Hello,

We rent out indoor tank battle tables for events and museums. Our 1/35 tanks only drive, and visitors now ask for one that kneels and leans like the modern full-size ones. We need a radio-controlled tank chassis that raises, pitches and rolls its own hull. We would take 500 a year.

Our own deck and turret drop on top and weigh 60 g together. The deck sits on two parallel side edges, 53 mm over the outside and 189 mm long, with skirts 100 mm apart inside. The turret's axis lies 85.8 mm behind the front ends of those edges. Its socket fits a 14.4 mm driver with sixteen round notches, 0.7 mm in radius, on a 14.8 mm circle. The driver's top stands 9.5 mm above the edges. Scale fixes the look: five twin road wheels a side, 18.3 mm across and 30.3 mm apart, a front idler, a raised rear sprocket and three return rollers.

Without our body it should weigh no more than 200 g. We want 10 mm of height change, 4 degrees of pitch and 7 degrees of roll each way, and 80 degrees of turret each way. It should do 0.15 m/s on the level and climb a 20 degree ramp.

The public is not gentle. Tanks get driven off 30 mm ledges and into walls with the throttle held open. The tables are dry but full of dust and fluff.

A session lasts half an hour on one charge. Our charging racks take two-cell 7.4 V packs, and staff must swap a pack without tools. One switch has to stop everything. A burnt-out track drive must come out without taking the suspension apart. We also want engine sound, and the set must meet EU radio rules in the 2.4 GHz band.

We can pay about EUR 200 each, with tooling spread over four years of orders.

Regards,
Operations, table rentals

**Design reasoning**

**What the table asks of a 240 g tank**

I expect the chassis to weigh 170 to 178 g. With the 60 g body I design for 240 g, which is 2.35 N.

Driving off a ledge is the hard case. A 30 mm fall gives 2.35 × 30 = 71 N mm of energy. If one wheel stops it over 10 mm, the average force is 71 / 10 + 2.35 = 9.4 N. I take 10 N at any road wheel; real peaks need a test.

The 53 mm deck seat sets the hull's width. Inside, the tub is 50.2 mm wide at the floor.

**Four servos for ten arms**

Each wheel hangs on a 13.5 mm trailing arm. One servo per arm would be simplest to control. Six more 3.7 g servos add 22 g, which takes 178 g to the 200 g limit before any linkage. Eleven stalled servos would also draw 11 × 0.45 = 5 A.

I use four corner servos, lying back to back just above the floor, and a fifth for the turret. Each corner servo drives the end arm through a long rod and its neighbour through a short one. The middle arm is only sprung.

The end arms swing from 0 to 58 degrees below the belly's plane, so the hull rises 13.5 × sin 58 = 11.4 mm. The wheelbase changes as the arms swing: pitch is 5.1 degrees nose up and 5.7 nose down. Over the 74 mm track gauge, roll is 8.8 degrees.

**Keeping ledges out of the servos**

With rigid rods, 10 N at the wheel makes 135 N mm at the pivot and about 120 at the servo, which stalls at 70. So each crank turns freely on the arm's bearing sleeve. A torsion spring holds a pin on the arm's shaft against a shoulder of the crank. The arm can yield upward until a brass finger lands on a pad on the tub's floor, and the blow ends in the hull.

The end springs are 0.6 mm music wire, six turns, wound up by 75 degrees. Their preload is 206,000 × 0.6⁴ / (64 × 4.6 × 6) × 1.31 = 20 N mm. Fully yielded they give about 36 N mm. With the rod angles and the inner arm's share, I estimate 43 N mm at the servo. That is below stall but above the 35 it is rated for, so it may last only for a landing. The inner and middle arms have 0.4 mm springs with 1.8 N mm, so they follow the ground.

The front arms at full height are the tightest point. Weight asks 0.59 × 13.5 × cos 58 = 4.2 N mm. The track bends about 45 degrees round the wheel; at an estimated 2 N of tension it adds roughly 1.5 N × 11 mm = 17 N mm. Together that is 21 N mm, slightly more than the preload, so the nose may settle a little. The end springs need more preload, but fully yielded their wire already sees 32 × 36 / (π × 0.6³) = 1,700 MPa. A thicker wire, and room for it, has to be worked out.

The arm shaft is 1.5 mm hard-drawn stainless wire, bent to an L that keys the arm. At 10 N it bends at the sleeve's mouth with 10 × 9 = 90 N mm, or 272 MPa. With the 135 N mm of twist that makes about 450 MPa combined. At the set screw's flats, 1.1 mm across, the twist alone makes up to 660 MPa. Hard-drawn wire yields near 1,000 MPa, so it stands 10 N. The brass sleeve takes the bending and the pad on the floor takes the twist, not the servo.

Springs, cranks and collars fill 9.4 mm of width inside each wall. Outside they would widen the tank from 88 to 107 mm, and the skirts are 100 mm apart.

**Tracks and their tension**

Pinned links would mean 148 links and as many pins per tank, all assembled by hand. At EUR 200 that loses to two endless TPU bands with 0.3 mm living hinges. The band needs a mould with four slides and two cores, but no assembly. The hinges are slightly stiff and may lift a run by about 1 mm, half the height of a guide horn.

In reverse the drive pulls over the idler, so the tension must exceed the grip. At a friction of 0.9 each track grips with 2.35 × 0.9 / 2 = 1.1 N. A sprung idler lever gives an estimated 1.2 N with the hull low, which is a thin margin. It also takes up slack as the hull sinks. The idler overhangs its two 3 × 6 × 2.5 ball bearings: 4 N × 19.5 / 2.5 puts about 31 N on each.

**Driving the sprockets**

Two N20 gearmotors lie across the hull, each straight into its ten-tooth sprocket. At 220 rpm and 5.4 mm pitch the speed is 10 × 5.4 × 220 / 60 = 0.2 m/s. A 200:1 box would halve that and miss 0.15, so I take 100:1.

The ramp needs 2.35 × sin 20 / 2 × 8.7 = 3.5 N mm per side, and slipping tracks need 9. The motor is rated at 30 and stalls at 130. The motors' lugs end 2.8 mm apart, so there is no room for encoders, and straight running depends on the driver.

Each motor hangs on its own cover. The two cover screws sit 11 mm from the axis, just outside the 9.4 mm sprocket tips. With the track off and the motor's lead unplugged, they free motor, cover and sprocket together.

**Battery, switch and leads**

Running draws about 0.4 A, so half an hour needs 200 mAh. The 35 mm pack cannot lie flat in the 29 mm between power board and motors. It lies tilted 18 degrees over the motors, in a tray with two snap arms.

A 0.5 A slide switch cannot carry the 3.7 A worst case. It switches the gate of a power transistor, which cuts every drive. A 2 A resettable fuse guards the pack, and a 0.2 A one in each motor lead trips at a jam. A 5 V, 3 A regulator feeds the servos, which take 5 × 0.45 = 2.25 A stalled.

A bought, shielded 2.4 GHz module handles the radio. A tilt sensor reports the attitude, and a 16 mm speaker makes the engine sound. All motors are fixed in the hull, so no lead crosses a moving joint.

**What to mould and what to print**

Price and count decide this. Wheel discs come to 12,000 a year and arms to 5,000, so they are moulded in polystyrene, which is cheap and cements well. The tub, covers, sprockets and rollers follow. The tub's inner walls lean out by 0.8 degrees, its floor bosses have 1 degree of draft, and slides form its side bosses.

Servo horns and turret hub are moulded in nylon for a true spline. The inner frame, cranks, idler levers and battery tray have features on several sides and modest numbers, so they are printed in nylon powder without tools. One headed pin serves all 18 wheels and rollers.

**Putting it together**

Sleeves, idler studs and spring anchors are bonded into the tub. The servos go onto the inner frame, then their horns with the long rods already hooked in, and the frame is lowered in. Cranks and springs slide onto the sleeves. Each arm enters from outside; its collar winds the spring, drops behind the shoulder and is locked on a ground flat. Then come idlers, drives, wheels, tray and boards. The tracks slip on with the arms raised and the idlers pushed back. Each corner is trimmed last.

**Check against the brief**

- Deck seat, turret driver and wheel layout: met, with edges 53 mm over the outside and 189 mm long, the turret axis 85.8 mm back, its driver 9.5 mm up, and wheels 18.3 mm across and 30.3 mm apart. The tilt sensor and servo plugs stand 7 to 9 mm above the edges, and some leads 12 mm, so the deck must be hollow there; please send me its inside heights.
- Width inside the 100 mm skirts: met, 88.2 mm over the sprocket bolts.
- Mass 200 g: met by estimate, 170 to 178 g.
- Height 10 mm, pitch 4 and roll 7 degrees: the geometry gives 11.4 mm, 5.1 and 8.8 degrees. Not shown under load, because the front springs fall about 1 N mm short at full height; to be tested once they are stronger.
- Turret 80 degrees each way: met, 90.
- Speed 0.15 m/s: 0.2 at nominal motor speed, to be tested under load.
- 20 degree ramp: met on torque, 3.5 N mm against 30 rated; grip to be tested.
- 30 mm ledges: not shown with the arms at 45 degrees or with the hull fully up, not met with it fully down. There only 13.5 × sin 4 = 0.9 mm of travel is left, so those landings are hard: 71 / 0.9 + 2.35 = 81 N on one wheel, where I sized the shaft for 10. So the control program, still to be written, must let the tracks run only while all four corner arms are set to 45 degrees or more. That leaves each wheel 13.5 × (sin 45 + sin 4) = 10.5 mm of upward travel, just over the 10 mm I reckoned with; fully up it has 13.5 × (sin 58 + sin 4) = 12.4 mm. To go lower, it must stop the tracks first. The tank would thus kneel and lean far only at a standstill; please tell me whether that suits your games. One that is pushed off a ledge while it kneels still lands at 81 N. Even fully up, one end spring takes just (20 + 36) / 2 × 1.08 = 30 of the 71 N mm over its 62 degrees (1.08 rad), so a landing on one wheel still drives the finger onto its pad. From 45 degrees it takes only (20 + 33) / 2 × 0.86 = 23 N mm over 49 degrees (0.86 rad), and the pad gets more. The weight adds up to 2.35 × 12.4 = 29 N mm on the way, so about 70 N mm reach the pad in either case, and the peak passes 10 N. A soft pad under the finger and a stronger shaft have to be worked out, for the kneeling tank too. Then the drops must show that arm, shaft and tub stand that.
- Throttle held against a wall: met on torque, since the tracks slip at 9 N mm against 30 rated. The blow itself, which the tracks take first at the idlers, and the fuses' trip time at a jam are to be tested. So is full throttle in reverse, at the lowest height at which the tracks may run: the idler's spring has only about 0.1 N in hand with the hull low, and an estimated 2 - 1.1 = 0.9 N fully up.
- Dust and fluff: to be tested. Wheels run on plain greased bores, and servos and motors have no seals. The idler posts' slots in the tub are open and need a shield.
- Half an hour: 200 mAh / 0.4 A = 0.5 h, with no margin for a worn pack. A larger pack and tray, or a lower draw, is needed. To be tested with the hull up, as the tank must drive that way and the front servos hold most there.
- 7.4 V two-cell pack, swapped without tools: met, with the deck off. Please check that your racks can charge it through its two-pole Molex socket, without a balance lead.
- One switch for everything: not met yet. Electrically it cuts every drive, but it has no mount. Switch and battery plug hang on loose leads that rise well above the deck's edges, and the deck covers the switch. Both must be fixed in the tub, with the switch in reach from below while the deck is on; where they fit, and how to keep fluff out of the opening, has to be worked out.
- Drive out without taking the suspension apart: met, with the track off and the lead unplugged.
- Engine sound and EU radio rules: to be tested on the finished set.
- EUR 200 and 500 a year: not costed. That takes quotes for the pieces, and for tooling spread over 2,000 tanks. The band tracks, four corner servos, printed low-volume pieces and shared pins serve the price.

The model that follows turns its tracks with the nose low only to show the drive; the control program is to hold them still there. It also still has the loose switch and plug. Please order no tanks until their mounts are drawn in, the other open points are settled and the ledge drops are passed.

design.py (build123d, millimetres) builds the pieces and their assembly, and ends with product, the parts list, where each made piece names the folder of its shop programs. Its other words: bodies: what moves as one, the first standing still; joins: how the copies of a body hold; joints: a tree, each at 0 in the pose drawn; stops: copies that meet at the end of a range; loops: pins that close a linkage; couples: gears, screws, belts and cables; rolls: how it runs on the floor; springs: their two ends; cables: drawn only; order: each copy with the way it comes from, and how far; show: about six seconds of the product at work; along: threaded on before the wire is fixed; bends: pressed aside as the other moves; yearly: how many are made in a year; spec: the ratings, loads, sizes and flows of such a product; drives: what moves each axis; tools: tool points with their payload. Part 1 of 3:

FILE: design.py
"""Radio-controlled 1/35 tank chassis whose servos set its height, pitch and roll."""

import functools
from math import acos, asin, atan2, cos, degrees, dist, hypot, radians, sin, tan

from build123d import *


# Hull coordinates: x to the rear, y to the right side, z up from the belly.
# Angles about y count from the top toward the rear. Pieces on a cross axis have their z outboard.
LEFT, RIGHT = -1, 1
SIDES = {LEFT: "left", RIGHT: "right"}
NOSE_DOWN, BELLY_HEIGHT = 3, 13.5
HULL = Location((0, 0, BELLY_HEIGHT), (0, -NOSE_DOWN, 0))
DRAFT = 1
BOND = 0.1  # on the diameter of a cemented seat
RUN, PRINTED_RUN = 0.2, 0.3  # on the diameter of a moulded and of a printed running bore

# Tub
HALF_WIDTH, TUB_HEIGHT, FLOOR = 26.5, 23.5, 1.2
INSIDE_LOW, INSIDE_HIGH = 25.1, 25.4  # half width inside, at the floor and at the rim
BELLY = [(-89, 17), (-88.7, 7), (-73.5, 0), (65.5, 0), (75, 1.8), (93, 2.2), (98.5, 9.8), (105, 14.3)]
BELLY_INSIDE = [(-87.8, 17), (-87.5, 7.8), (-73.2, FLOOR), (65.4, FLOOR), (74.9, 3), (92.4, 3.4), (97.6, 10.7), (105, 15.8)]
RIM_FRONT = -84.3
TOW_LUG, TOW_LUG_R, TOW_HOLE = (104.4, 11.8), 2, 1.2
WALL_RIB_X, WALL_RIB_HEIGHT = -68, 0.3
BOSS_TOP, BOSS_D = 6.4, 4  # floor bosses
FRAME_SCREWS = [(x, y) for x in (-22, 8) for y in (-13.5, 13.5)]
TRAY_SCREWS = [(62, -17), (62, 17)]
TAPPING_PILOT, TAPPING_CLEAR = 1.35, 1.9  # for 1.7 mm tapping screws
SMALL_PILOT, SMALL_CLEAR = 1.1, 1.6  # for 1.4 mm tapping screws

# Running gear
TRACK_Y = 37
TRACK_WIDTH, TRACK_INNER, TRACK_OUTER, TRACK_LINKS = 14, 0.8, 1.1, 74  # thickness either side of the pin line
TRACK_SAG_R = 18  # the track leaves the floor in this curve
SHOE_LENGTH, SHOE_WIDTH, SHOE_CORNER, TREAD_DEPTH, HORN_HEIGHT = 4.6, 11, 1.3, 0.45, 2
HINGE = (1.4, 0.3, 8.2)  # the web between two shoes: length, thickness, width
WHEEL_R, WHEEL_HALF, WHEEL_GAP = 9.15, 5.2, 0.9
WHEEL_FLOOR, WHEEL_FLANGE, WHEEL_SPIGOT_D, CAP_SEAT, CAP_D, WHEEL_BOLTS = 1.2, 1.5, 3.4, 0.9, 5, 10
AXLE_D, AXLE_LENGTH, AXLE_HEAD_D, AXLE_HEAD_H = 1.5, 8, 2.4, 0.5  # inside the wheels
AXLE_SEAT_Y, END_PLAY = 33.3, 0.2
AXLE_HEAD_Y = TRACK_Y + CAP_SEAT + END_PLAY
SPROCKET, SPROCKET_TEETH, SPROCKET_ROOT, SPROCKET_TIP, SPROCKET_PHASE = (84.8, 10.3), 10, 7.8, 9.4, 19
SPROCKET_PITCH_R, SPROCKET_RING, SPROCKET_FLOOR, SPROCKET_KEY_D = 8.7, (5.8, 6.8), 2, 5
SET_SCREW_D, SET_SCREW_LENGTH, SPROCKET_SCREW_Z, SPROCKET_SCREW_R = 1.6, 3, 1.6, 5.2
IDLER_PIVOT, IDLER_THROW, IDLER_LEAN, IDLER_LEANS = (-81.4, 17.2), 7, 180, (148, 213)
IDLER = (IDLER_PIVOT[0] + IDLER_THROW * sin(radians(IDLER_LEAN)), IDLER_PIVOT[1] + IDLER_THROW * cos(radians(IDLER_LEAN)))
ROLLER_R, ROLLER_WIDTH, ROLLER_WEB = 3.4, 3.6, 2
ROLLER_Z = IDLER[1] + WHEEL_R - ROLLER_R
ROLLERS = [(-44.6, 32, 32.2), (-10.5, 35.8, 38.2), (46.5, 32, 32.2)]  # x, end of its post, its inner face
SPACER_D, SPACER_WALL, SPACER_LENGTH = 1.8, 0.1, ROLLERS[1][2] - ROLLERS[1][1] - END_PLAY

# Suspension
PIVOT_X = [-72.6 + 30.3 * k for k in range(5)]
PIVOT_Z, ARM_LENGTH, ARM_SWING = 5.5, 13.5, 58
ARM_Y, ARM_THICK, ARM_ROOT_R, ARM_TIP_R = 28.1, 2.7, 2.7, 2.2
SHAFT_D, SHAFT_BEND, SHAFT_LEG = 1.5, 1.6, 4.6
SHAFT_END_Y, SHAFT_CHAMFER, SHAFT_FLATS, FLAT_LENGTH = 15.7, 0.15, 1.1, 1.3  # the set screw's seat
CRANK_BORE, SLEEVE_BORE, SLEEVE_FLANGE, PIVOT_BOSS_Y, SLEEVE_END_Y = 3.8, 1.6, (4.8, 0.4), 27.6, 18.1
SLEEVE_D = CRANK_BORE - 0.06
LEVER_Y, LEVER_THICK, LEVER_TIP_R = 22.7, 1.2, 1.8  # the plane of horns and cranks
CRANK_LONG, CRANK_SHORT = 13.2, 9
CRANK_HUB_D, CRANK_HUB_Y, SHOULDER_R, CRANK_PAD = 5.5, 24.9, 5, 1.2
COLLAR_D, COLLAR_Y, COLLAR_THICK, COLLAR_TIP_R, SET_SCREW_TURN = 6.4, 15.5, 2.5, 1.2, 90
SET_SCREW_Y = COLLAR_Y + COLLAR_THICK / 2
PIN_D, PIN_HOLE, PIN_R, PIN_LENGTH = 1, 1.05, 4, 9  # the collar's pin
BUMP_DROP, FOLLOW = -4, 8  # an arm's drop on the bump stop, and how far an inner arm follows the ground down
BUMP_REACH, BUMP_PAD = 3.9, (1.3, 2)  # the bump stop, ahead of each pivot
COLLAR_NECK_R = COLLAR_TIP_R - PIN_R * sin(radians(BUMP_DROP))  # the finger tapers, to lie flat on the bump stop
LUG_D, LUG_R, LUG_LENGTH = 2.2, 5.2, 2.2  # the spring's abutment
HORN_HOLES, HORN_HUB_D, HORN_ROOT_THICK, HORN_RAMP, HORN_WAIST = (6, 9.8, 11.8, 13.8), 5.8, 2.6, (7, 9), 10.5
HORN_CHAMFER = 0.3  # lets a Z-bend through the blade
ROD_D, ROD_BEND, ROD_TAIL, ROD_STAND, ROD_LEG = 0.6, 0.8, 2.4, 0.55, 3.4
ROD_LONG, ROD_SHORT = {"front": 18.4, "rear": 25}, 9.8
ROD_OFFSET = LEVER_THICK + 2 * ROD_STAND
# Corner servos: x of the output, the horn's lean, the way the case points, the outer and the inner station
CORNERS = {"front": (-52, 6, -1, 0, 1), "rear": (27.5, 30.5, 1, 4, 3)}
MIDDLE = 2
STUD_D, STUD_BOSS_Y, STUD_HEAD = 4, 29, (5.2, 0.6)  # the idler lever's pivot
BEARING_BORE, BEARING_D, BEARING_WIDTH, BEARING_Y = 3, 6, 2.5, 15  # MR63
BEARING_SEAT_D = BEARING_D + 0.02  # reamed, for retaining compound
IDLER_POST_D, IDLER_LIP, PEG_R, PEG_LEAN, PEG_LENGTH = 4, 0.6, 5.6, 50, 6

# Servo of the 3.7 g class: the case runs along x from its output, z is the output's axis
SERVO_X, SERVO_WIDTH, SERVO_CASE, SERVO_CAP, SERVO_TOP = (-4.2, 15.8), 8.4, 15, 17.1, 20.1
SERVO_EAR, SERVO_HOLES, SPLINE_D, SPLINE_TEETH = (10.5, 11.5), (-6.2, 17.8), 3.9, 15
SERVO_Y, SERVO_Z = 0.3, 6
SPLINE_SOCKET, HUB_WEB = 2.6, 1
TURRET_X, TURRET_Z, TURRET_HUB_D, TURRET_HUB_H, TURRET_TEETH = 1.5, 11.1, 14.4, 4.4, 16

# N20 gearmotor and its cover
MOTOR_W, MOTOR_H, MOTOR_LENGTH, MOTOR_HOLES, MOTOR_Y = 12, 10, 24, 9, 27
MOTOR_SHAFT_D, MOTOR_FLAT, MOTOR_SHAFT = 3, 1, 10
COVER_PLATE, COVER_WALL, COVER_SINK, COVER_PEGS = 0.8, 1.8, 0.6, [(-10.3, -3.5), (-9.5, 7)]
COVER_SCREW_R, COVER_RIB, COVER_RIB_Y, SMALL_DEPTH = 11, 3.4, 21.9, 3.8
COVER_SCREWS = [(SPROCKET[0] + way * COVER_SCREW_R, SPROCKET[1]) for way in (-1, 1)]

# Inner frame
DECK, DECK_HALF = (10.6, 11.8), SERVO_Y + SERVO_EAR[0]
FRAME_LUG, DECK_WINDOW = 1.4, 13.2
SPEAKER_D, SPEAKER_H, SPEAKER_Z, SPEAKER_TILT, SPEAKER_RING_D = 16, 3.5, 19, 9, 19.6
BATTERY, BATTERY_TAPE, BATTERY_FOOT, BATTERY_TILT = (35, 25, 6.5), 5, (53.2, 7.9), 18
BATTERY_EDGE_R, BATTERY_PLAY = 1.4, 0.2
CLIP_X, CLIP_WIDTH, CLIP_THICK, CLIP_ROOT, CLIP_BARB = 14, 4, 0.9, 2.6, 0.8  # the battery's two snap arms

# Boards, in hull coordinates
BOARD_THICK, BOARD_CORNER, PITCH = 1, 0.6, 2.54
HEADER_PIN, GRIP = 0.64, 0.03  # square pin of a 2.54 mm header, and the squeeze of a plug's contacts
CONTROL_Z, POWER_Z = 21.6, 13.2
CONTROL_OUTLINE = [(-34, -25), (13, -25), (13, -4.6), (-7.2, -4.6), (-7.2, 14), (-34, 14)]
POWER_OUTLINE = [(21.8, -20), (50, -20), (50, 20), (21.8, 20), (21.8, -5.6), (18.9, -5.6), (18.9, -10.4), (21.8, -10.4)]
CONTROL_SCREWS, CONTROL_RESTS = [(-31, -22), (-31, 11), (-10.2, 11)], [(3, -9)]
POWER_SCREWS, POWER_RESTS = [(21.3, -8), (47.4, 8.8)], [(24.4, 8.8), (44, -8.8)]
RADIO, RADIO_SIZE, RADIO_CAN = (0.25, -14.8), (25.5, 18, 0.8), (17.6, 15.8, 2.3)  # ESP32-WROOM-32
SENSOR_SIZE, SENSOR_AT, SENSOR_PAD = (15, 11, 4), (-12, -15), (14, 13, 2.4)
FRONT_HEADERS = [(-23.5, -4.5), (-23.5, 4.5)]
REAR_HEADERS = [(26.8, -3.7), (26.8, 0), (26.8, 3.7)]  # left servo, turret servo, right servo
PAIR_HEADER, REGULATOR, CAPACITOR = (36.3, -16.5), (27.2, -16.5), (40.5, -3)
REGULATOR_SIZE = (10, 3.5, 12.9)
CONTROL_LINK, POWER_LINK, LINK_PINS, LINK_PITCH = (-16, 3), (31, 17), 10, 1.5
BATTERY_PADS, SWITCH_PADS = [(48.2, 0), (48.2, 3.2)], [(48.2, -9), (48.2, -5.8)]
MOTOR_SOCKETS, SPEAKER_SOCKET = {LEFT: (42.4, 16.3), RIGHT: (47.2, 16.3)}, (-25.2, 11.6)
PAIR_PADS = [(-32.3, -16.6), (-32.3, -14.4)]
SENSOR_PADS, PAIR_PLUG_HEIGHT = [(-15, -23.3), (-17.5, -23.3)], 10
SWITCH_AT, SWITCH_TURN, SWITCH_THROW = (16.3, -8, 34.6), (49, -40), 2.5
SWITCH_CASE, SWITCH_HOLES, SWITCH_LUG, SLIDER_LENGTH, KNOB = (9, 5.4, 5.2), 12, 2.8, 5.4, 2.8
PLUG_AT, PLUG_TURN = (72, -1, 43.8), (19, -7)


def polar(radius, angle):
    return radius * cos(radians(angle)), radius * sin(radians(angle))


def tip(pivot, radius, lean):
    """Where a lever ends, in the hull's side view."""
    return pivot[0] + radius * sin(radians(lean)), pivot[1] + radius * cos(radians(lean))


def lean_for(pivot, radius, other, rod):
    """The lean of an upright lever whose end lies a rod's length from the point other."""
    reach, toward = dist(pivot, other), degrees(atan2(other[0] - pivot[0], other[1] - pivot[1]))
    spread = degrees(acos((radius**2 + reach**2 - rod**2) / (2 * radius * reach)))
    return toward - spread if toward > 0 else toward + spread


def world(x, y, z):
    return tuple((HULL * Pos(x, y, z)).position)


PIVOTS = [(x, PIVOT_Z) for x in PIVOT_X]
AXLE_HEIGHT = WHEEL_R + TRACK_INNER + TRACK_OUTER
ARM_DROP = [degrees(asin((world(x, 0, z)[2] - AXLE_HEIGHT) / ARM_LENGTH)) + NOSE_DOWN for x, z in PIVOTS]
AXLES = [tip(pivot, ARM_LENGTH, 90 + drop) for pivot, drop in zip(PIVOTS, ARM_DROP)]
# Each driven station: its corner, the horn's hole, the rod and the crank
LINKAGE = {
    station: (end, *sizes)
    for end, (_, _, _, outer, inner) in CORNERS.items()
    for station, sizes in ((outer, (HORN_HOLES[2], ROD_LONG[end], CRANK_LONG)), (inner, (HORN_HOLES[0], ROD_SHORT, CRANK_SHORT)))
}


def horn_end(station, turn=0):
    end, hole, _, _ = LINKAGE[station]
    return tip((CORNERS[end][0], SERVO_Z), hole, CORNERS[end][1] + turn)


def crank_lean(station, turn=0):
    _, _, rod, crank = LINKAGE[station]
    return lean_for(PIVOTS[station], crank, horn_end(station, turn), rod)


def servo_turn(end, drop):
    """How far a corner servo turns to bring its outer arm to that drop."""
    x, lean, _, outer, _ = CORNERS[end]
    crank = tip(PIVOTS[outer], CRANK_LONG, crank_lean(outer) + drop - ARM_DROP[outer])
    return lean_for((x, SERVO_Z), HORN_HOLES[2], crank, ROD_LONG[end]) - lean


# A spring holds each collar's pin toward a shoulder of its crank. The corner arms rest there and set the hull's attitude; the three
# between them hang on soft springs. Every arm can yield right up to its bump stop on the tub, so no shock passes through a servo.
PIN_LEAN = [drop - 90 for drop in ARM_DROP]
CORNER_PIN, SOFT_PIN = [PIN_LEAN[k] - crank_lean(k) for k in (0, 1)]  # the pin, seen from the spring's lug
DROOP = (0, FOLLOW, ARM_SWING - ARM_DROP[MIDDLE], FOLLOW, 0)  # what is left to the shoulder
UP = (Align.CENTER, Align.CENTER, Align.MIN)
DOWN = (Align.CENTER, Align.CENTER, Align.MAX)


def spline_outline(grow=0):
    radii = (SPLINE_D / 2 + grow, SPLINE_D / 2 - 0.25 + grow)
    return [polar(radii[k % 2], 180 * k / SPLINE_TEETH) for k in range(2 * SPLINE_TEETH)]


def wall_plane(side, y):
    """A plane along the hull's side that faces outboard; a point (x, z) of the side view lies at (x, -side * z) on it."""
    return Plane(origin=(0, side * y, 0), x_dir=(1, 0, 0), z_dir=(0, side, 0))


# ---------------------------------------------------------------- hull


def tub_room():
    """The open inside of the tub, carried on above the rim."""
    (_, front), (_, rear), top = BELLY_INSIDE[0], BELLY_INSIDE[-1], 60
    flare = (INSIDE_HIGH - INSIDE_LOW) * (top - FLOOR) / (TUB_HEIGHT - FLOOR)
    with BuildPart() as room:
        with BuildSketch(Plane.XZ):
            Polygon((-150, top), (-150, front), *BELLY_INSIDE, (150, rear), (150, top), align=None)
        extrude(amount=HALF_WIDTH + 5, both=True)
        with BuildSketch(Plane.YZ):
            Polygon((-INSIDE_LOW, FLOOR), (INSIDE_LOW, FLOOR), (INSIDE_LOW + flare, top), (-INSIDE_LOW - flare, top), align=None)
        extrude(amount=160, both=True, mode=Mode.INTERSECT)
        # Ribs that take the drive covers' screws
        with BuildSketch(Plane.XY.offset(SPROCKET[1] + COVER_RIB / 2)):
            with Locations(*[(x, side * HALF_WIDTH) for x, _ in COVER_SCREWS for side in SIDES]):
                Rectangle(COVER_RIB, 2 * (HALF_WIDTH - COVER_RIB_Y))
        extrude(amount=-TUB_HEIGHT, taper=-DRAFT, mode=Mode.SUBTRACT)
    return room.part


def tail_room():
    """The gap under the rear plate, between the tow lugs."""
    (x0, z0), (x1, z1), bottom = BELLY[-2], BELLY[-1], -40
    flare = (z1 - bottom) * tan(radians(DRAFT))
    with BuildPart() as room:
        with BuildSketch(Plane.XZ):
            Polygon((x0, bottom), (150, bottom), (150, z1), (x1, z1), (x0, z0), align=None)
        extrude(amount=HALF_WIDTH + 5, both=True)
        with BuildSketch(Plane.YZ):
            Polygon((-INSIDE_LOW - flare, bottom), (INSIDE_LOW + flare, bottom), (INSIDE_LOW, z1), (-INSIDE_LOW, z1), align=None)
        extrude(amount=160, both=True, mode=Mode.INTERSECT)
    return room.part


def bump_stops():
    """A pad on the floor under each collar's finger."""
    with BuildPart() as pads:
        with BuildSketch(Plane.XY.offset(PIVOT_Z - COLLAR_NECK_R)):
            with Locations(*[(x - BUMP_REACH, side * SET_SCREW_Y) for x in PIVOT_X for side in SIDES]):
                Rectangle(*BUMP_PAD)
        extrude(amount=COLLAR_NECK_R - PIVOT_Z, taper=-DRAFT)
        add(tub_room(), mode=Mode.INTERSECT)
    return pads.part


@functools.cache
def make_hull_tub():
    tail_x, tail_z = BELLY[-1][0], BELLY[-2][1]
    peg = tip(IDLER_PIVOT, PEG_R, PEG_LEAN)
    with BuildPart() as tub:
        with BuildSketch(Plane.XZ):
            Polygon(*BELLY[:-1], (TOW_LUG[0], tail_z), (tail_x, TOW_LUG[1]), (tail_x, TUB_HEIGHT), (RIM_FRONT, TUB_HEIGHT), align=None)
            with Locations(TOW_LUG):
                Circle(TOW_LUG_R)
        extrude(amount=HALF_WIDTH, both=True)
        add([tub_room(), tail_room()], mode=Mode.SUBTRACT)
        add(bump_stops())

        # Floor bosses for the frame and the battery tray
        with BuildSketch(Plane.XY.offset(BOSS_TOP)):
            with Locations(*FRAME_SCREWS, *TRAY_SCREWS):
                Circle(BOSS_D / 2)
        extrude(amount=FLOOR - BOSS_TOP, taper=-DRAFT)
        with Locations(*[(x, y, BOSS_TOP) for x, y in FRAME_SCREWS + TRAY_SCREWS]):
            Cylinder(TAPPING_PILOT / 2, BOSS_TOP - FLOOR - 0.4, align=DOWN, mode=Mode.SUBTRACT)

        for side in SIDES:
            def on_wall(*points):
                return Locations(*[(x, -side * z) for x, z in points])

            # Rib behind the nose; its flanks are ramps, over which the pushrod slides
            for z, inside, crest in ((FLOOR, INSIDE_LOW, 0.6), (TUB_HEIGHT, INSIDE_HIGH, 0.2)):
                with BuildSketch(Plane.XY.offset(z)):
                    with Locations((WALL_RIB_X, side * inside)):
                        Trapezoid(crest + 4 * WALL_RIB_HEIGHT / tan(radians(25)), 2 * WALL_RIB_HEIGHT, 25, rotation=90 + side * 90)
            loft()

            # Suspension housings; the end stations have bolted flanges
            outside = wall_plane(side, HALF_WIDTH)
            with BuildSketch(outside):
                with on_wall(*PIVOTS[1:-1]):
                    Circle(3.8)
                with on_wall(PIVOTS[0], PIVOTS[-1]):
                    Circle(4.8)
            extrude(amount=0.6)
            with BuildSketch(outside):
                with on_wall(*PIVOTS):
                    Circle(2.9)
            extrude(amount=PIVOT_BOSS_Y - HALF_WIDTH)
            with BuildSketch(outside):
                with on_wall(PIVOTS[0], PIVOTS[-1]):
                    with PolarLocations(3.9, 8):
                        RegularPolygon(0.5, 6)
            extrude(amount=1)

            # Idler mount and return roller posts
            with BuildSketch(outside):
                with on_wall(IDLER_PIVOT):
                    Circle(2.9)
                with on_wall(peg):
                    Circle(1.6)
            extrude(amount=STUD_BOSS_Y - HALF_WIDTH)
            for x, post, _ in ROLLERS:
                with Locations(outside):
                    with on_wall((x, ROLLER_Z)):
                        Cone(2.4, 1.65, post - HALF_WIDTH, align=UP)
            for x, post, face in ROLLERS:
                with BuildSketch(wall_plane(side, post)):
                    with on_wall((x, ROLLER_Z)):
                        Circle((AXLE_D + BOND) / 2)
                extrude(amount=face + ROLLER_WEB + END_PLAY - AXLE_LENGTH - post, mode=Mode.SUBTRACT)
            x, post, _ = ROLLERS[1]
            with Locations(outside):
                with on_wall((x, ROLLER_Z)):
                    Cone(0.45, 0.6, post - HALF_WIDTH, align=UP, mode=Mode.SUBTRACT)  # cores the long post

            # Openings through the side
            with BuildSketch(wall_plane(side, STUD_BOSS_Y)):
                with on_wall(*PIVOTS):
                    Circle((SLEEVE_D + BOND) / 2)
                with on_wall(IDLER_PIVOT):
                    Circle((STUD_D + BOND) / 2)
                with on_wall(peg):
                    Circle((PIN_D + BOND) / 2)
                with on_wall(TOW_LUG):
                    Circle(TOW_HOLE / 2)
                with on_wall(SPROCKET):
                    Rectangle(MOTOR_W + 0.4, MOTOR_H + 0.4)
                with on_wall(*[(SPROCKET[0] + x, SPROCKET[1] + z) for x, z in COVER_PEGS]):
                    Circle(0.8 + BOND / 2)
                short = degrees(PRINTED_RUN / IDLER_THROW)
                ends = [tip(IDLER_PIVOT, IDLER_THROW, lean) for lean in (IDLER_LEANS[0] + short, IDLER_LEAN, IDLER_LEANS[1] - short)]
                with BuildLine():
                    path = ThreePointArc(*[(x, -side * z) for x, z in ends])
                SlotArc(path, IDLER_POST_D + 2 * PRINTED_RUN)
            extrude(amount=INSIDE_LOW - 0.05 - STUD_BOSS_Y, mode=Mode.SUBTRACT)
            with BuildSketch(outside):
                with on_wall(*COVER_SCREWS):
                    Circle(SMALL_PILOT / 2)
            extrude(amount=-SMALL_DEPTH, mode=Mode.SUBTRACT)
    return tub.part


def make_drive_cover(side):
    """Final drive housing; the gearmotor is screwed to the inside of its end wall, and two screws free the whole drive."""
    seat = MOTOR_Y - HALF_WIDTH
    with BuildPart() as cover:
        with BuildSketch():
            Polygon((-14.6, 0.5), (-9.8, -9.2), (0, -9.2), (0, 9.5), (-12, 9.5), align=None)
            Circle(9.2)
            SlotCenterToCenter(2 * COVER_SCREW_R, 4)
            with GridLocations(2 * COVER_SCREW_R, 0, 2, 1):
                Circle(SMALL_CLEAR / 2, mode=Mode.SUBTRACT)
        extrude(amount=COVER_PLATE)
        Cone(9.2, 9.1, COVER_PLATE + 0.7, align=UP)
        Cone(8.4, 8.2, seat + COVER_WALL, align=UP)
        with BuildSketch():
            with PolarLocations(10, 7, start_angle=105, angular_range=130, endpoint=True):
                RegularPolygon(0.5, 6)
        extrude(amount=COVER_PLATE + 0.5)
        with Locations(*COVER_PEGS):
            Cylinder(0.8, 1, align=DOWN)
        Box(MOTOR_W + 0.2, MOTOR_H + 0.2, seat, align=UP, mode=Mode.SUBTRACT)
        Hole(2.1, depth=5)
        with Locations((0, 0, seat + COVER_WALL)):
            with GridLocations(MOTOR_HOLES, 0, 2, 1):
                CounterBoreHole(0.9, 1.7, COVER_SINK, depth=5)
        if side == RIGHT:
            mirror(about=Plane.XZ, mode=Mode.REPLACE)
    return cover.part


def make_left_drive_cover():
    return make_drive_cover(LEFT)


def make_right_drive_cover():
    return make_drive_cover(RIGHT)


# ---------------------------------------------------------------- wheels and track


def wheel_disc(hub):
    """A dished disc with its tyre; hub is the profile from the bolt flange inward and round to the back."""
    with BuildPart() as disc:
        with BuildSketch(Plane.XZ):
            with BuildLine():
                back = Polyline((4.6, WHEEL_FLOOR), (4.5, WHEEL_FLANGE), *hub, (5.4, 0), (6.3, WHEEL_GAP), (WHEEL_R - 0.3, WHEEL_GAP), (WHEEL_R, 1.4), (WHEEL_R, 4.3))
                shoulder = RadiusArc(back @ 1, (WHEEL_R - 0.6, 4.8), -0.65)
                rim = Polyline(shoulder @ 1, (8.4, WHEEL_HALF), (7.6, WHEEL_HALF), (7.45, 4.2), (7.2, 4.1), (7.1, 3.2), (6.3, 2.9))
                bowl = RadiusArc(rim @ 1, (4.9, WHEEL_FLOOR), 1.9)
                Line(bowl @ 1, back @ 0)
            make_face()
        revolve(axis=Axis.Z)
        with BuildSketch(Plane.XY.offset(WHEEL_FLANGE)):
            with PolarLocations(3.6, WHEEL_BOLTS):
                RegularPolygon(0.5, 6)
        extrude(amount=0.55)
        with BuildSketch(Plane.XY.offset(2.7)):
            with PolarLocations(6.7, WHEEL_BOLTS, start_angle=180 / WHEEL_BOLTS):
                Circle(0.3)
        extrude(amount=0.75)
    return disc.part


def make_outer_wheel():
    return wheel_disc([(CAP_D / 2, WHEEL_FLANGE), (CAP_D / 2, CAP_SEAT), (WHEEL_SPIGOT_D / 2, CAP_SEAT), (WHEEL_SPIGOT_D / 2, 0)])


def make_inner_wheel():
    """Its hub carries the whole bore, and its spigot centres the outer disc."""
    hub, bore, spigot = TRACK_Y - AXLE_SEAT_Y - END_PLAY, (AXLE_D + RUN) / 2, (WHEEL_SPIGOT_D - BOND) / 2
    return wheel_disc([(2, WHEEL_FLANGE), (1.8, hub), (bore + 0.2, hub), (bore, hub - 0.2), (bore, -CAP_SEAT), (spigot - 0.1, -CAP_SEAT), (spigot, 0.1 - CAP_SEAT), (spigot, 0)])


def make_hub_cap():
    rim = (CAP_D - BOND) / 2
    with BuildPart() as cap:
        with BuildSketch(Plane.XZ):
            Polygon((1.4, 0), (rim, 0), (rim, 1.2), (rim - 0.2, 1.45), (1.75, 1.45), (1.7, 2.3), (0, 2.3), (0, 0.95), (1, 0.95), (1.4, 0.55), align=None)
        revolve(axis=Axis.Z)
        fillet(cap.edges().sort_by(Axis.Z)[-1], 0.45)
    return cap.part


def make_axle_pin():
    """Headed pin for road wheels, idlers and return rollers."""
    with BuildPart() as pin:
        Cylinder(AXLE_HEAD_D / 2, AXLE_HEAD_H, align=UP)
        chamfer(pin.edges().sort_by(Axis.Z)[-1], 0.3)
        Cylinder(AXLE_D / 2, AXLE_LENGTH, align=DOWN)
        chamfer(pin.edges().sort_by(Axis.Z)[0], 0.15)
    return pin.part


def make_return_roller():
    bore, rim = (AXLE_D + RUN) / 2, ROLLER_R - 0.8
    with BuildPart() as roller:
        with BuildSketch(Plane.XZ):
            Polygon((bore, 0), (ROLLER_R - 0.3, 0), (ROLLER_R, 0.35), (ROLLER_R, ROLLER_WIDTH - 0.35), (ROLLER_R - 0.2, ROLLER_WIDTH), (rim, ROLLER_WIDTH), (rim - 0.2, ROLLER_WEB - 0.6), (1.7, ROLLER_WEB - 0.6), (1.6, ROLLER_WEB), (bore, ROLLER_WEB), align=None)
        revolve(axis=Axis.Z)
    return roller.part


def make_roller_spacer():
    """Thin tube that holds the middle roller outboard and lets the guide horns pass."""
    with BuildPart() as spacer:
        Cylinder(SPACER_D / 2, SPACER_LENGTH, align=UP)
        Hole(SPACER_D / 2 - SPACER_WALL)
    return spacer.part


def sprocket_half(first_slot):
    """A toothed ring on a slotted cone."""
    low, high = SPROCKET_RING
    with BuildPart() as half:
        with BuildSketch(Plane.XZ):
            Polygon((0, 0), (4.4, 0), (4.45, 0.8), (6.7, 3.4), (6.8, low), (SPROCKET_ROOT, low), (SPROCKET_ROOT, high), (7.2, high), (7.1, high - 0.2), (5.75, high - 0.2), (5.65, 4.1), (3.9, SPROCKET_FLOOR), (0, SPROCKET_FLOOR), align=None)
        revolve(axis=Axis.Z)
        with BuildSketch(Plane.XY.offset(low)):
            with PolarLocations(0, SPROCKET_TEETH):
                Polygon((7.4, -1.25), (8.2, -0.75), (SPROCKET_TIP, -0.4), (SPROCKET_TIP, 0.4), (8.2, 0.75), (7.4, 1.25), align=None)
        extrude(amount=high - low)
        with BuildSketch(Plane.XY.offset(high)):
            with PolarLocations(5, 5, start_angle=first_slot):
                SlotOverall(2.8, 1, rotation=90)
        extrude(amount=-high, mode=Mode.SUBTRACT)
    return half.part


def flatted(diameter, flat):
    """A round with one flat, flat from its centre."""
    with BuildSketch() as outline:
        Circle(diameter / 2)
        with Locations((flat, 0)):
            Rectangle(diameter, diameter, align=(Align.MIN, Align.CENTER), mode=Mode.SUBTRACT)
    return outline.sketch


def make_outer_sprocket():
    with BuildPart() as half:
        add(sprocket_half(18))
        with BuildSketch(Plane.XY.offset(SPROCKET_RING[1] - 0.2)):
            with PolarLocations(6.45, SPROCKET_TEETH):
                RegularPolygon(0.5, 6)
        extrude(amount=0.5)
        with BuildSketch(Plane.XY.offset(SPROCKET_FLOOR)):
            with PolarLocations(3, SPROCKET_TEETH):
                RegularPolygon(0.55, 6)
        extrude(amount=0.8)
        with Locations((0, 0, SPROCKET_FLOOR)):
            Cone(1.9, 1.3, 0.8, align=UP)
        extrude(flatted(SPROCKET_KEY_D + BOND, 2 + BOND / 2), amount=1.2, mode=Mode.SUBTRACT)
    return half.part


def inner_sprocket_blank():
    """Its blind, flatted bore takes the N20's 3 mm D shaft and stops on its end; its flatted spigot lines up the tooth rows."""
    hub = SPROCKET_RING[1] - 0.2
    with BuildPart() as half:
        add(sprocket_half(36))
        Cone(2.85, 2.7, hub, align=UP)
        with Locations((0, 0, SPROCKET_FLOOR)):
            Box(5, 2 * SET_SCREW_D, SPROCKET_SCREW_Z + SET_SCREW_D - SPROCKET_FLOOR, align=(Align.MIN, Align.CENTER, Align.MIN))
        extrude(flatted(SPROCKET_KEY_D, 2), amount=-1)
        extrude(flatted(MOTOR_SHAFT_D + BOND, MOTOR_FLAT + BOND / 2), amount=hub, mode=Mode.SUBTRACT)
        with Locations((0, 0, hub)):
            Cone(MOTOR_FLAT - 0.1, MOTOR_SHAFT_D / 2 + 0.3, 0.6, align=DOWN, mode=Mode.SUBTRACT)
    return half.part


def make_inner_sprocket():
    """A set screw on the shaft's flat holds it on."""
    with BuildPart() as half:
        add(inner_sprocket_blank())
        with Locations(Plane.YZ * Pos(0, SPROCKET_SCREW_Z, 0)):
            Cylinder(SET_SCREW_D / 2, SPROCKET_TIP, align=UP, mode=Mode.SUBTRACT)
    return half.part


def side_view(point):
    x, _, z = world(point[0], 0, point[1])
    return Vector(x, z)


@functools.cache
def track_course():
    """The hinges' line as (length, start, heading, radius) for each arc and straight, from the sprocket on over the top."""
    on_roller, on_wheel = ROLLER_R + TRACK_INNER, WHEEL_R + TRACK_INNER
    curves = [
        (side_view(SPROCKET), SPROCKET_PITCH_R),
        (side_view((ROLLERS[-1][0], ROLLER_Z)), on_roller),
        (side_view((ROLLERS[0][0], ROLLER_Z + on_roller + TRACK_SAG_R)), -TRACK_SAG_R),
        (side_view(IDLER), hypot(on_wheel, SPROCKET_PITCH_R * sin(radians(180 / SPROCKET_TEETH)))),
        *[(side_view(axle) + Vector(0, TRACK_SAG_R - on_wheel), TRACK_SAG_R) for axle in (AXLES[0], AXLES[-1])],
    ]
    pairs = list(zip(curves, curves[1:] + curves[:1]))
    normals = [degrees(atan2((b - a).Y, (b - a).X) - acos((ra - rb) / (b - a).length)) for (a, ra), (b, rb) in pairs]
    course = []
    for ((a, ra), (b, rb)), before, after in zip(pairs, normals[-1:] + normals, normals):
        leave, arrive = a + Vector(polar(ra, after)), b + Vector(polar(rb, after))
        course.append((radians((after - before + 180) % 360 - 180) * ra, a + Vector(polar(ra, before)), before + 90, ra))
        course.append(((arrive - leave).length, leave, after + 90, None))
    return course


def on_course(run):
    """The point so far along the hinges' line."""
    for length, start, heading, radius in 2 * track_course():
        if run <= length:
            break
        run -= length
    turn = degrees(run / radius) if radius else 0
    chord = 2 * radius * sin(radians(turn / 2)) if radius else run
    return start + Vector(polar(chord, heading + turn / 2))


@functools.cache
def track_hinges():
    """The hinges' centres, one pitch apart; the first lies in a gap of the sprocket."""
    course = track_course()
    total = sum(part[0] for part in course)
    first = radians((SPROCKET_PHASE + 90 - course[0][2] + 180 / SPROCKET_TEETH) % (360 / SPROCKET_TEETH)) * SPROCKET_PITCH_R
    pitch = total / TRACK_LINKS
    for _ in range(4):
        runs = [first]
        for _ in range(TRACK_LINKS):
            run = runs[-1] + pitch
            for _ in range(3):
                run += pitch - (on_course(run) - on_course(runs[-1])).length
            runs.append(run)
        pitch += (first + total - runs[-1]) / TRACK_LINKS
    return [on_course(run) for run in runs[:-1]]


TRACK_PITCH = (track_hinges()[1] - track_hinges()[0]).length


@functools.cache
def track_shoe():
    """One pitch: x runs along the track, y into the loop. Its two end connectors lie on the leading hinge."""
    end, edge, hinge_x = SHOE_LENGTH / 2, SHOE_WIDTH / 2, TRACK_PITCH / 2
    with BuildPart() as shoe:
        with BuildSketch(Plane.XZ.offset(-TRACK_INNER)):
            Polygon((-end, 0), (-end, edge - SHOE_CORNER), (SHOE_CORNER - end, edge), (hinge_x, edge), (hinge_x, edge - 0.6), (end, edge - 1), (end, 0), align=None)
            mirror(about=Plane.XZ)
        extrude(amount=TRACK_INNER + TRACK_OUTER - TREAD_DEPTH)
        with BuildSketch(Plane.XZ.offset(TRACK_OUTER - TREAD_DEPTH)) as tread:
            Rectangle(SHOE_LENGTH, SHOE_WIDTH)
            chamfer(tread.vertices(), SHOE_CORNER)
            with GridLocations(0, 5, 1, 2):
                RegularPolygon(1.85, 6, rotation=90, mode=Mode.SUBTRACT)
                Rectangle(0.8, 1.4)
        extrude(amount=TREAD_DEPTH)
        with BuildSketch(Plane.XY):
            with Locations((0, TRACK_INNER)):
                Polygon((-0.9, 0), (0.9, 0), (0.4, HORN_HEIGHT), (-0.4, HORN_HEIGHT), align=None)
        extrude(amount=0.6, both=True)
        for way in (-1, 1):
            with BuildSketch(Plane.XY.offset(way * edge)):
                with Locations((hinge_x, 0)):
                    Polygon((-1.7, -0.2), (-1.3, TREAD_DEPTH - TRACK_OUTER), (0.8, TREAD_DEPTH - TRACK_OUTER), (1.2, -0.2), (1.2, 0.3), (0.8, TRACK_INNER), (-0.3, TRACK_INNER), (-1.7, 0.3), align=None)
            extrude(amount=way * (TRACK_WIDTH / 2 - edge))
    return shoe.part


@functools.cache
def make_track():
    """Shore 95 A, moulded endless and tempered round; its thin hinges bend with under 1 N mm, and it stretches 0.8% at the rated pull."""
    def place(at, toward):
        return Location(at, (0, 0, degrees(atan2(toward.Y, toward.X))))

    hinges = track_hinges()
    ends = list(zip(hinges, hinges[1:] + hinges[:1]))
    shoes = [place((a + b) / 2, b - a) * track_shoe() for a, b in ends]
    webs = [place(b, c - a) for (a, b), (_, c) in zip(ends, ends[1:] + ends[:1])]
    with BuildPart() as band:
        with Locations(*webs):
            Box(*HINGE)
        add(shoes, clean=False)
    return band.part


# ---------------------------------------------------------------- suspension


SHAFT_LEG_Z = ARM_THICK - SHAFT_D / 2 - 0.05
SHAFT_LENGTH, FLAT_Z = ARM_Y + SHAFT_LEG_Z - SHAFT_END_Y, SET_SCREW_Y - ARM_Y - SHAFT_LEG_Z


def make_swing_arm():
    slot, seat = SHAFT_D + BOND, AXLE_SEAT_Y - ARM_Y
    with BuildPart() as arm:
        with BuildSketch() as outline:
            Circle(ARM_ROOT_R)
            with Locations((ARM_LENGTH, 0)):
                Circle(ARM_TIP_R)
            make_hull()
        extrude(amount=ARM_THICK)
        fillet(arm.edges().group_by(Axis.Z)[-1], 0.6)
        with Locations((ARM_LENGTH, 0, ARM_THICK - 0.6)):
            Cone(1.9, 1.7, seat - ARM_THICK + 0.6, align=UP)
        # The shaft's bent leg lies in a slot and keys the arm
        with BuildSketch(Plane.XY.offset(SHAFT_LEG_Z - SHAFT_D / 2)):
            SlotCenterPoint((SHAFT_LEG / 2, 0), (0, 0), slot)
        extrude(amount=ARM_THICK, mode=Mode.SUBTRACT)
        with BuildSketch():
            SlotCenterPoint((0.4, 0), (0, 0), slot)
        extrude(amount=ARM_THICK, mode=Mode.SUBTRACT)
        with Locations((ARM_LENGTH, 0, seat)):
            Hole((AXLE_D + BOND) / 2, depth=seat - (AXLE_HEAD_Y - AXLE_LENGTH - ARM_Y))
    return arm.part


def wire_part(path, diameter):
    with BuildPart() as wire:
        with BuildSketch(Plane(origin=path @ 0, z_dir=path % 0)):
            Circle(diameter / 2)
        sweep(path=path)
    return wire.part


def make_arm_shaft():
    """The set screw sinks into a ground flat, which clocks the arm and keeps it in; there is one for either side of the hull."""
    with BuildLine() as line:
        FilletPolyline((0, 0, -SHAFT_LENGTH), (0, 0, 0), (SHAFT_LEG, 0, 0), radius=SHAFT_BEND)
    with BuildPart() as shaft:
        add(wire_part(line.wire(), SHAFT_D))
        chamfer(shaft.faces().sort_by(Axis.Z)[0].edges(), SHAFT_CHAMFER)
        with Locations((0, 0, FLAT_Z)):
            with GridLocations(0, SHAFT_FLATS + SHAFT_D, 1, 2):
                Box(SHAFT_D, SHAFT_D, FLAT_LENGTH, mode=Mode.SUBTRACT)
    return shaft.part


SLEEVE_LENGTH = PIVOT_BOSS_Y - SLEEVE_END_Y


def make_pivot_sleeve():
    """Bearing for the shaft inside; journal for the crank and arbor for the spring outside."""
    with BuildPart() as sleeve:
        Cylinder(SLEEVE_D / 2, SLEEVE_LENGTH, align=DOWN)
        chamfer(sleeve.edges().sort_by(Axis.Z)[0], 0.3)
        Cylinder(SLEEVE_FLANGE[0] / 2, SLEEVE_FLANGE[1], align=UP)
        Hole(SLEEVE_BORE / 2)
    return sleeve.part


def collar_outline():
    with BuildSketch() as outline:
        Circle(COLLAR_D / 2)
        neck, end = polar(COLLAR_NECK_R, 90 + BUMP_DROP), Vector(PIN_R, 0) + Vector(polar(COLLAR_TIP_R, 90 + BUMP_DROP))
        with BuildLine():
            Polyline((end.X, -end.Y), (neck[0], -neck[1]), neck, end)
            ThreePointArc(end, (PIN_R + COLLAR_TIP_R, 0), (end.X, -end.Y))
        make_face()
        fillet(outline.vertices().filter_by_position(Axis.X, COLLAR_NECK_R, COLLAR_D / 2), 0.4)
    return outline.sketch


def make_spring_collar():
    """Locked to the shaft by an M1.6 set screw; its finger carries the pin and lands on the bump stop."""
    with BuildPart() as collar:
        extrude(collar_outline(), amount=COLLAR_THICK)
        Hole((SHAFT_D + BOND) / 2)
        with Locations((PIN_R, 0)):
            Hole(PIN_HOLE / 2)
        with Locations(Plane(origin=(0, 0, COLLAR_THICK / 2), z_dir=(*polar(1, SET_SCREW_TURN), 0))):
            Cylinder(SET_SCREW_D / 2, COLLAR_D, align=UP, mode=Mode.SUBTRACT)
    return collar.part


def torsion(wire, coil_r, turns, pushed, held, legs, preload):
    """A spring that winds tighter under load. pushed and held: (radius, diameter, angle) of the pin that each leg bears on."""
    def leaves(radius, diameter):
        return degrees(acos((coil_r + wire / 2 + diameter / 2) / radius))

    start = pushed[2] + leaves(*pushed[:2])
    sweep_angle = (held[2] - leaves(*held[:2]) - start + 180) % 360 - 180 + 360 * turns
    return {"wire": wire, "radius": coil_r, "pitch": wire + 0.03, "start": start, "sweep": sweep_angle, "legs": legs, "preload": preload}


SPRINGS = {  # the right side's; those of the left side are wound the other way
    "Arm spring": torsion(0.6, 2.3, 6, (PIN_R, PIN_D, CORNER_PIN), (LUG_R, LUG_D, 0), (3.6, 4.8), 75),
    "Middle spring": torsion(0.4, 2.2, 9, (PIN_R, PIN_D, SOFT_PIN), (LUG_R, LUG_D, 0), (3.6, 4.8), 50),
    "Idler spring": torsion(0.5, 2.45, 7, (IDLER_THROW, IDLER_POST_D, IDLER_LEAN), (PEG_R, PIN_D, PEG_LEAN), (6.2, 5.8), 190),
}


def spring_seat(outline, bore, stop, lug_r=LUG_R):
    """A plate on the sleeve, with a lug for the spring; the collar's pin stops on its shoulder at the angle stop, on either hand."""
    shoulder = abs(stop) - degrees(asin(PIN_D / 2 / PIN_R))
    with BuildPart() as seat:
        with BuildSketch():
            with BuildLine():
                rim = CenterArc((0, 0), SHOULDER_R, -shoulder, 2 * shoulder)
                Polyline(rim @ 1, (0, 0), rim @ 0)
            make_face()
            add(outline)
        extrude(amount=LEVER_THICK)
        Cylinder(CRANK_HUB_D / 2, CRANK_HUB_Y - LEVER_Y, align=UP)
        with Locations((lug_r, 0)):
            Cylinder(LUG_D / 2, LUG_LENGTH, align=DOWN)
        Hole(bore / 2)
    return seat.part


def crank(radius, stop):
    """Beyond the spring's lug the blade thickens inboard, to give the rod's plain leg a long bearing."""
    width, pad_start = 2 * LEVER_TIP_R + 0.6, LUG_R + LUG_D / 2 + 0.4
    with BuildSketch() as outline:
        SlotCenterPoint((radius / 2, 0), (0, 0), width)
    with BuildPart() as lever:
        add(spring_seat(outline.sketch, CRANK_BORE, stop))
        with BuildSketch():
            add(outline.sketch)
            Rectangle(2 * pad_start, 2 * width, mode=Mode.SUBTRACT)
        extrude(amount=-CRANK_PAD)
        with Locations((radius, 0)):
            Hole((ROD_D + RUN) / 2)
    return lever.part


def make_long_crank():
    return crank(CRANK_LONG, CORNER_PIN)


def make_short_crank():
    return crank(CRANK_SHORT, SOFT_PIN + FOLLOW)


def make_spring_anchor():
    """Stands upright on the floor at the middle station; its lug lies over the held leg of the same spring as the short cranks have."""
    spring = SPRINGS["Middle spring"]
    leg = PIN_LEAN[MIDDLE] - SOFT_PIN + spring["start"] + spring["sweep"]
    lug_r = (spring["radius"] + (spring["wire"] + LUG_D) / 2) / cos(radians(leg))
    with BuildSketch() as outline:
        Rectangle(PIVOT_Z - FLOOR, CRANK_HUB_D - 0.5, align=(Align.MAX, Align.CENTER))
        with Locations((lug_r, 0)):
            Circle(LUG_D / 2 + 0.2)
    return spring_seat(outline.sketch, CRANK_BORE + RUN, PIN_LEAN[MIDDLE] + DROOP[MIDDLE], lug_r)


def spring_path(name, side=RIGHT):
    """From the tip of the pushed leg to the tip of the held one, which lies outboard."""
    size = SPRINGS[name]
    height, start, end = size["pitch"] * size["sweep"] / 360, size["start"], size["start"] + size["sweep"]
    with BuildLine() as line:
        coil = Helix(size["pitch"], height, size["radius"], center=(0, 0, -height / 2), lefthand=side == LEFT, mode=Mode.PRIVATE).rotate(Axis.Z, side * start)
        Line(coil @ 0 - Vector(polar(size["legs"][0], side * (start + 90))), coil @ 0)
        add(coil)
        Line(coil @ 1, coil @ 1 + Vector(polar(size["legs"][1], side * (end + 90))))
    return line.wire()


def torsion_spring(name, side):
    size, path = SPRINGS[name], spring_path(name)
    wire, radius = size["wire"], size["radius"]
    with BuildPart() as spring:
        with BuildSketch(Plane.XZ):
            with Locations((radius, 0)):
                RectangleRounded(wire + 0.02, size["pitch"] * size["sweep"] / 360 + wire + 0.02, wire / 3)
        revolve(axis=Axis.Z)
        for end, way, length in ((0, 1, size["legs"][0]), (1, -1, size["legs"][1])):
            with Locations(Plane(origin=path @ end, z_dir=path % end * way)):
                Cylinder(wire / 2, length, align=UP)
        if side == LEFT:
            mirror(about=Plane.XZ, mode=Mode.REPLACE)
    return spring.part


def make_arm_spring():
    return torsion_spring("Arm spring", RIGHT)


def make_left_arm_spring():
    return torsion_spring("Arm spring", LEFT)


def make_middle_spring():
    return torsion_spring("Middle spring", RIGHT)


def make_left_middle_spring():
    return torsion_spring("Middle spring", LEFT)


def make_idler_spring():
    return torsion_spring("Idler spring", RIGHT)


def make_left_idler_spring():
    return torsion_spring("Idler spring", LEFT)


def hooked_rod(length):
    """A Z-bend hooks it into the horn; the crank slides onto its plain leg, and the tub's wall keeps that in."""
    with BuildLine() as line:
        FilletPolyline((-ROD_TAIL, 0, -ROD_OFFSET), (0, 0, -ROD_OFFSET), (0, 0, 0), (length, 0, 0), (length, 0, -ROD_LEG), radius=ROD_BEND)
    return wire_part(line.wire(), ROD_D)


def make_long_pushrod():
    return hooked_rod(ROD_LONG["front"])


def make_rear_pushrod():
    return hooked_rod(ROD_LONG["rear"])


def make_short_pushrod():
    """A staple whose legs are longer than its room to the tub's wall."""
    with BuildLine() as line:
        FilletPolyline((0, 0, -ROD_LEG), (0, 0, 0), (ROD_SHORT, 0, 0), (ROD_SHORT, 0, -ROD_LEG), radius=ROD_BEND)
    return wire_part(line.wire(), ROD_D)


HORN_FACE = LEVER_Y + LEVER_THICK - SERVO_Y - SERVO_TOP


def make_servo_horn():
    """z = 0 lies on the end of the servo's 3.9 mm spline."""
    root, thin, hub = HORN_FACE - HORN_ROOT_THICK, HORN_FACE - LEVER_THICK, HORN_HUB_D / 2
    waist, end, hole = HORN_WAIST, HORN_HOLES[-1], (ROD_D + RUN) / 2
    with BuildPart() as horn:
        with BuildSketch(Plane.XY.offset(root)):
            Polygon((0, -hub + 0.1), (waist, -LEVER_TIP_R), (end, -LEVER_TIP_R), (end, LEVER_TIP_R), (waist, LEVER_TIP_R), (0, hub - 0.1), align=None)
            with Locations((end, 0)):
                Circle(LEVER_TIP_R)
            with Locations(*[(x, 0) for x in HORN_HOLES]):
                Circle(hole, mode=Mode.SUBTRACT)
        extrude(amount=HORN_ROOT_THICK)
        with BuildSketch(Plane.XZ):
            Polygon((HORN_RAMP[0], root), (2 * end, root), (2 * end, thin), (HORN_RAMP[1], thin), align=None)
        extrude(amount=hub, both=True, mode=Mode.SUBTRACT)
        mouths = horn.edges().filter_by(GeomType.CIRCLE).filter_by(lambda edge: edge.radius < 2 * hole and edge.center().Z > root + 0.1)
        chamfer(mouths, HORN_CHAMFER)
        with BuildSketch(Plane.XZ):
            Polygon((0, -SPLINE_SOCKET), (hub - 0.05, -SPLINE_SOCKET), (hub, root), (hub, HORN_FACE), (0, HORN_FACE), align=None)
        revolve(axis=Axis.Z)
        with BuildSketch():
            Polygon(*spline_outline(0.02), align=None)
        extrude(amount=-SPLINE_SOCKET, mode=Mode.SUBTRACT)
        with Locations((0, 0, HORN_FACE)):
            CounterBoreHole(0.9, 1.75, HORN_FACE - HUB_WEB)
    return horn.part

def make_idler_lever():
    """Hangs on two bearings and carries the idler through the wall; its tab slackens the track. x points to the idler."""
    width = 2 * BEARING_WIDTH + IDLER_LIP
    with BuildPart() as lever:
        with BuildSketch():
            Circle(3.95)
            with Locations((IDLER_THROW, 0)):
                Circle(IDLER_POST_D / 2 + 0.05)
            make_hull()
        extrude(amount=width - 0.4)
        Cylinder(3.5, width, align=UP)  # the lip guides the spring's end
        with Locations((IDLER_THROW, 0)):
            Cylinder(IDLER_POST_D / 2, AXLE_SEAT_Y - BEARING_Y, align=UP)
        with BuildSketch():
            with PolarLocations(5, 1, start_angle=-118):
                SlotOverall(6, 3.4)
            with PolarLocations(3.4, 1, start_angle=-160):
                SlotOverall(3.8, 3)
        extrude(amount=2.4)
        Hole(BEARING_D / 2 - 0.4, depth=width)
        Cylinder(BEARING_SEAT_D / 2, 2 * BEARING_WIDTH, align=UP, mode=Mode.SUBTRACT)
        with Locations((0, 0, 2 * BEARING_WIDTH)):
            Cone(BEARING_D / 2 - 0.1, BEARING_D / 2 - 0.4, 0.18, align=UP, mode=Mode.SUBTRACT)
        with Locations((IDLER_THROW, 0, AXLE_SEAT_Y - BEARING_Y)):
            Hole((AXLE_D + BOND) / 2, depth=AXLE_SEAT_Y - AXLE_HEAD_Y + AXLE_LENGTH)
    return lever.part


def make_right_idler_lever():
    return make_idler_lever()


def make_left_idler_lever():
    with BuildPart() as lever:
        add(make_idler_lever())
        mirror(about=Plane.XZ, mode=Mode.REPLACE)
    return lever.part


STUD_SHANK = STUD_BOSS_Y - BEARING_Y - 2 * BEARING_WIDTH
STUD_LENGTH = STUD_SHANK + 2 * BEARING_WIDTH + 0.3
STUD_JOURNAL_D = BEARING_BORE - 0.03  # the bearings sit in retaining compound


def make_idler_stud():
    with BuildPart() as stud:
        Cylinder(STUD_JOURNAL_D / 2, STUD_LENGTH, align=DOWN)
        chamfer(stud.edges().sort_by(Axis.Z)[0], 0.3)
        Cylinder(STUD_D / 2, STUD_SHANK, align=DOWN)
        Cylinder(STUD_HEAD[0] / 2, STUD_HEAD[1], align=UP)
    return stud.part


def make_turret_hub():
    """Toothed cup that the turret drops onto; z = 0 lies on the end of the servo's spline."""
    with BuildPart() as hub:
        with BuildSketch(Plane.XY.offset(-SPLINE_SOCKET)):
            Circle(TURRET_HUB_D / 2)
            with PolarLocations(TURRET_HUB_D / 2 + 0.2, TURRET_TEETH, start_angle=180 / TURRET_TEETH):
                Circle(0.7, mode=Mode.SUBTRACT)
        extrude(amount=TURRET_HUB_H, taper=DRAFT)
        with Locations((0, 0, -SPLINE_SOCKET + 1.2)):
            Cone(5.2, 5.3, TURRET_HUB_H, align=UP, mode=Mode.SUBTRACT)
            Cylinder(HORN_HUB_D / 2, SPLINE_SOCKET - 1.2 + HUB_WEB, align=UP)
        with BuildSketch():
            Polygon(*spline_outline(0.02), align=None)
        extrude(amount=-SPLINE_SOCKET, mode=Mode.SUBTRACT)
        Hole(0.9)
    return hub.part


# ---------------------------------------------------------------- inner frame

EAR_X = {end: [x + way * hole for hole in SERVO_HOLES] for end, (x, _, way, _, _) in CORNERS.items()}
TURRET_EARS = [TURRET_X + hole for hole in SERVO_HOLES]
SPEAKER_X = sum(EAR_X["front"]) / 2
SPEAKER_PLACE = Location((SPEAKER_X, 0, SPEAKER_Z), (0, SPEAKER_TILT, 0))
BATTERY_PLACE = Location((BATTERY_FOOT[0], 0, BATTERY_FOOT[1]), (0, -BATTERY_TILT, 0))


def make_inner_frame():
    """Carries the five servos and both boards."""
    low, top = DECK
    rail, beam = 2.4, 3.6
    with BuildPart() as frame:
        # A deck over each pair of servos, with a beam for their ears at either end
        for ears in EAR_X.values():
            with Locations((sum(ears) / 2, 0, low)):
                Box(abs(ears[1] - ears[0]), 2 * DECK_HALF, top - low, align=UP)
            with Locations(*[(x, 0, top) for x in ears]):
                Box(beam, 2 * DECK_HALF, top - SERVO_Z + 2, align=DOWN)
            with Locations(*[(x, 0, 0) for x in ears]):
                Box(beam, 10, SERVO_Z + 2, align=UP, mode=Mode.SUBTRACT)
        # A window under the power board, for the tails of its headers and capacitor
        with Locations((sum(EAR_X["rear"]) / 2, 0, low)):
            Box(SERVO_HOLES[1] - SERVO_HOLES[0] - beam, DECK_WINDOW, top - low, align=UP, mode=Mode.SUBTRACT)
        # Rails between the decks, cross bars, and lugs that sit on the tub's bosses
        start, stop = EAR_X["front"][0], EAR_X["rear"][0]
        with Locations(*[((start + stop) / 2, side * (DECK_HALF - rail / 2), BOSS_TOP) for side in SIDES]):
            Box(stop - start, rail, top - BOSS_TOP, align=UP)
        with Locations(*[(x, 0, TURRET_Z) for x in TURRET_EARS]):
            Box(beam + 3, 2 * DECK_HALF, 2, align=DOWN)
        with BuildSketch(Plane.XY.offset(BOSS_TOP)):
            with Locations(*[(x, y * 0.92) for x, y in FRAME_SCREWS]):
                SlotOverall(6.6, 4.4, rotation=90)
        extrude(amount=FRAME_LUG)
        # Posts for the turret servo and the boards
        with Locations(*[(x, 0, TURRET_Z) for x in TURRET_EARS]):
            Box(beam, 6, SERVO_EAR[0], align=UP)
        for x, y in CONTROL_SCREWS + CONTROL_RESTS:
            with Locations((x, y, top - 3)):
                Cylinder(2, CONTROL_Z - top + 3, align=UP)
            if abs(y) > DECK_HALF + 1:
                with Locations((x, (y - DECK_HALF) / 2, top)):
                    Box(3, abs(y) - DECK_HALF + 1, 3, align=DOWN)
        with Locations(*[(x, y, POWER_Z) for x, y in POWER_RESTS]):
            Cylinder(1.9, POWER_Z - low, align=DOWN)
        with Locations(*[(x, y, POWER_Z) for x, y in POWER_SCREWS]):
            Cylinder(1.8, 5.6, align=DOWN)
        # Screw holes
        with Locations(*[(x, y, BOSS_TOP + FRAME_LUG) for x, y in FRAME_SCREWS]):
            Hole(TAPPING_CLEAR / 2, depth=FRAME_LUG)
        with Locations(*[(x, y, CONTROL_Z) for x, y in CONTROL_SCREWS], *[(x, y, POWER_Z) for x, y in POWER_SCREWS]):
            Hole(TAPPING_PILOT / 2, depth=4.8)
        with Locations(*[(x, 0, TURRET_Z + SERVO_EAR[0]) for x in TURRET_EARS], *[(x, 0, top) for x in EAR_X["front"]]):
            Hole(SMALL_PILOT / 2, depth=SMALL_DEPTH)
        with Locations(*[Plane(origin=(x, side * DECK_HALF, SERVO_Z), z_dir=(0, side, 0)) for ears in EAR_X.values() for x in ears for side in SIDES]):
            Hole(SMALL_PILOT / 2, depth=SMALL_DEPTH)
    return frame.part


def make_speaker_ring():
    """A tilted ring on two feet, over the front servos."""
    foot, reach = 1, SPEAKER_RING_D / 2
    with BuildPart() as ring:
        with Locations(SPEAKER_PLACE):
            Cylinder(reach, SPEAKER_H + 1, align=DOWN)
        for x in EAR_X["front"]:
            way = 1 if x > SPEAKER_X else -1
            with Locations((SPEAKER_X + way * (reach - 0.6), 0, DECK[1])):
                Box(1.6, 4.4, SPEAKER_Z - DECK[1] - 2 - way * reach * sin(radians(SPEAKER_TILT)), align=UP)
            with Locations((x - way * 0.8, 0, DECK[1])):
                Box(5.2, 4.4, foot, align=UP)
            with Locations((x, 0, DECK[1] + foot)):
                Hole(SMALL_CLEAR / 2, depth=foot)
        with Locations(SPEAKER_PLACE):
            CounterBoreHole(SPEAKER_D / 2 - 1.2, (SPEAKER_D + PRINTED_RUN) / 2, SPEAKER_H, depth=SPEAKER_H + 1)
        # Windows in the ring's sides let the back of the cone breathe
        with Locations(SPEAKER_PLACE * Pos(0, 0, -1.1)):
            Box(13, 2 * reach, SPEAKER_H - 1.1, align=DOWN, mode=Mode.SUBTRACT)
    return ring.part
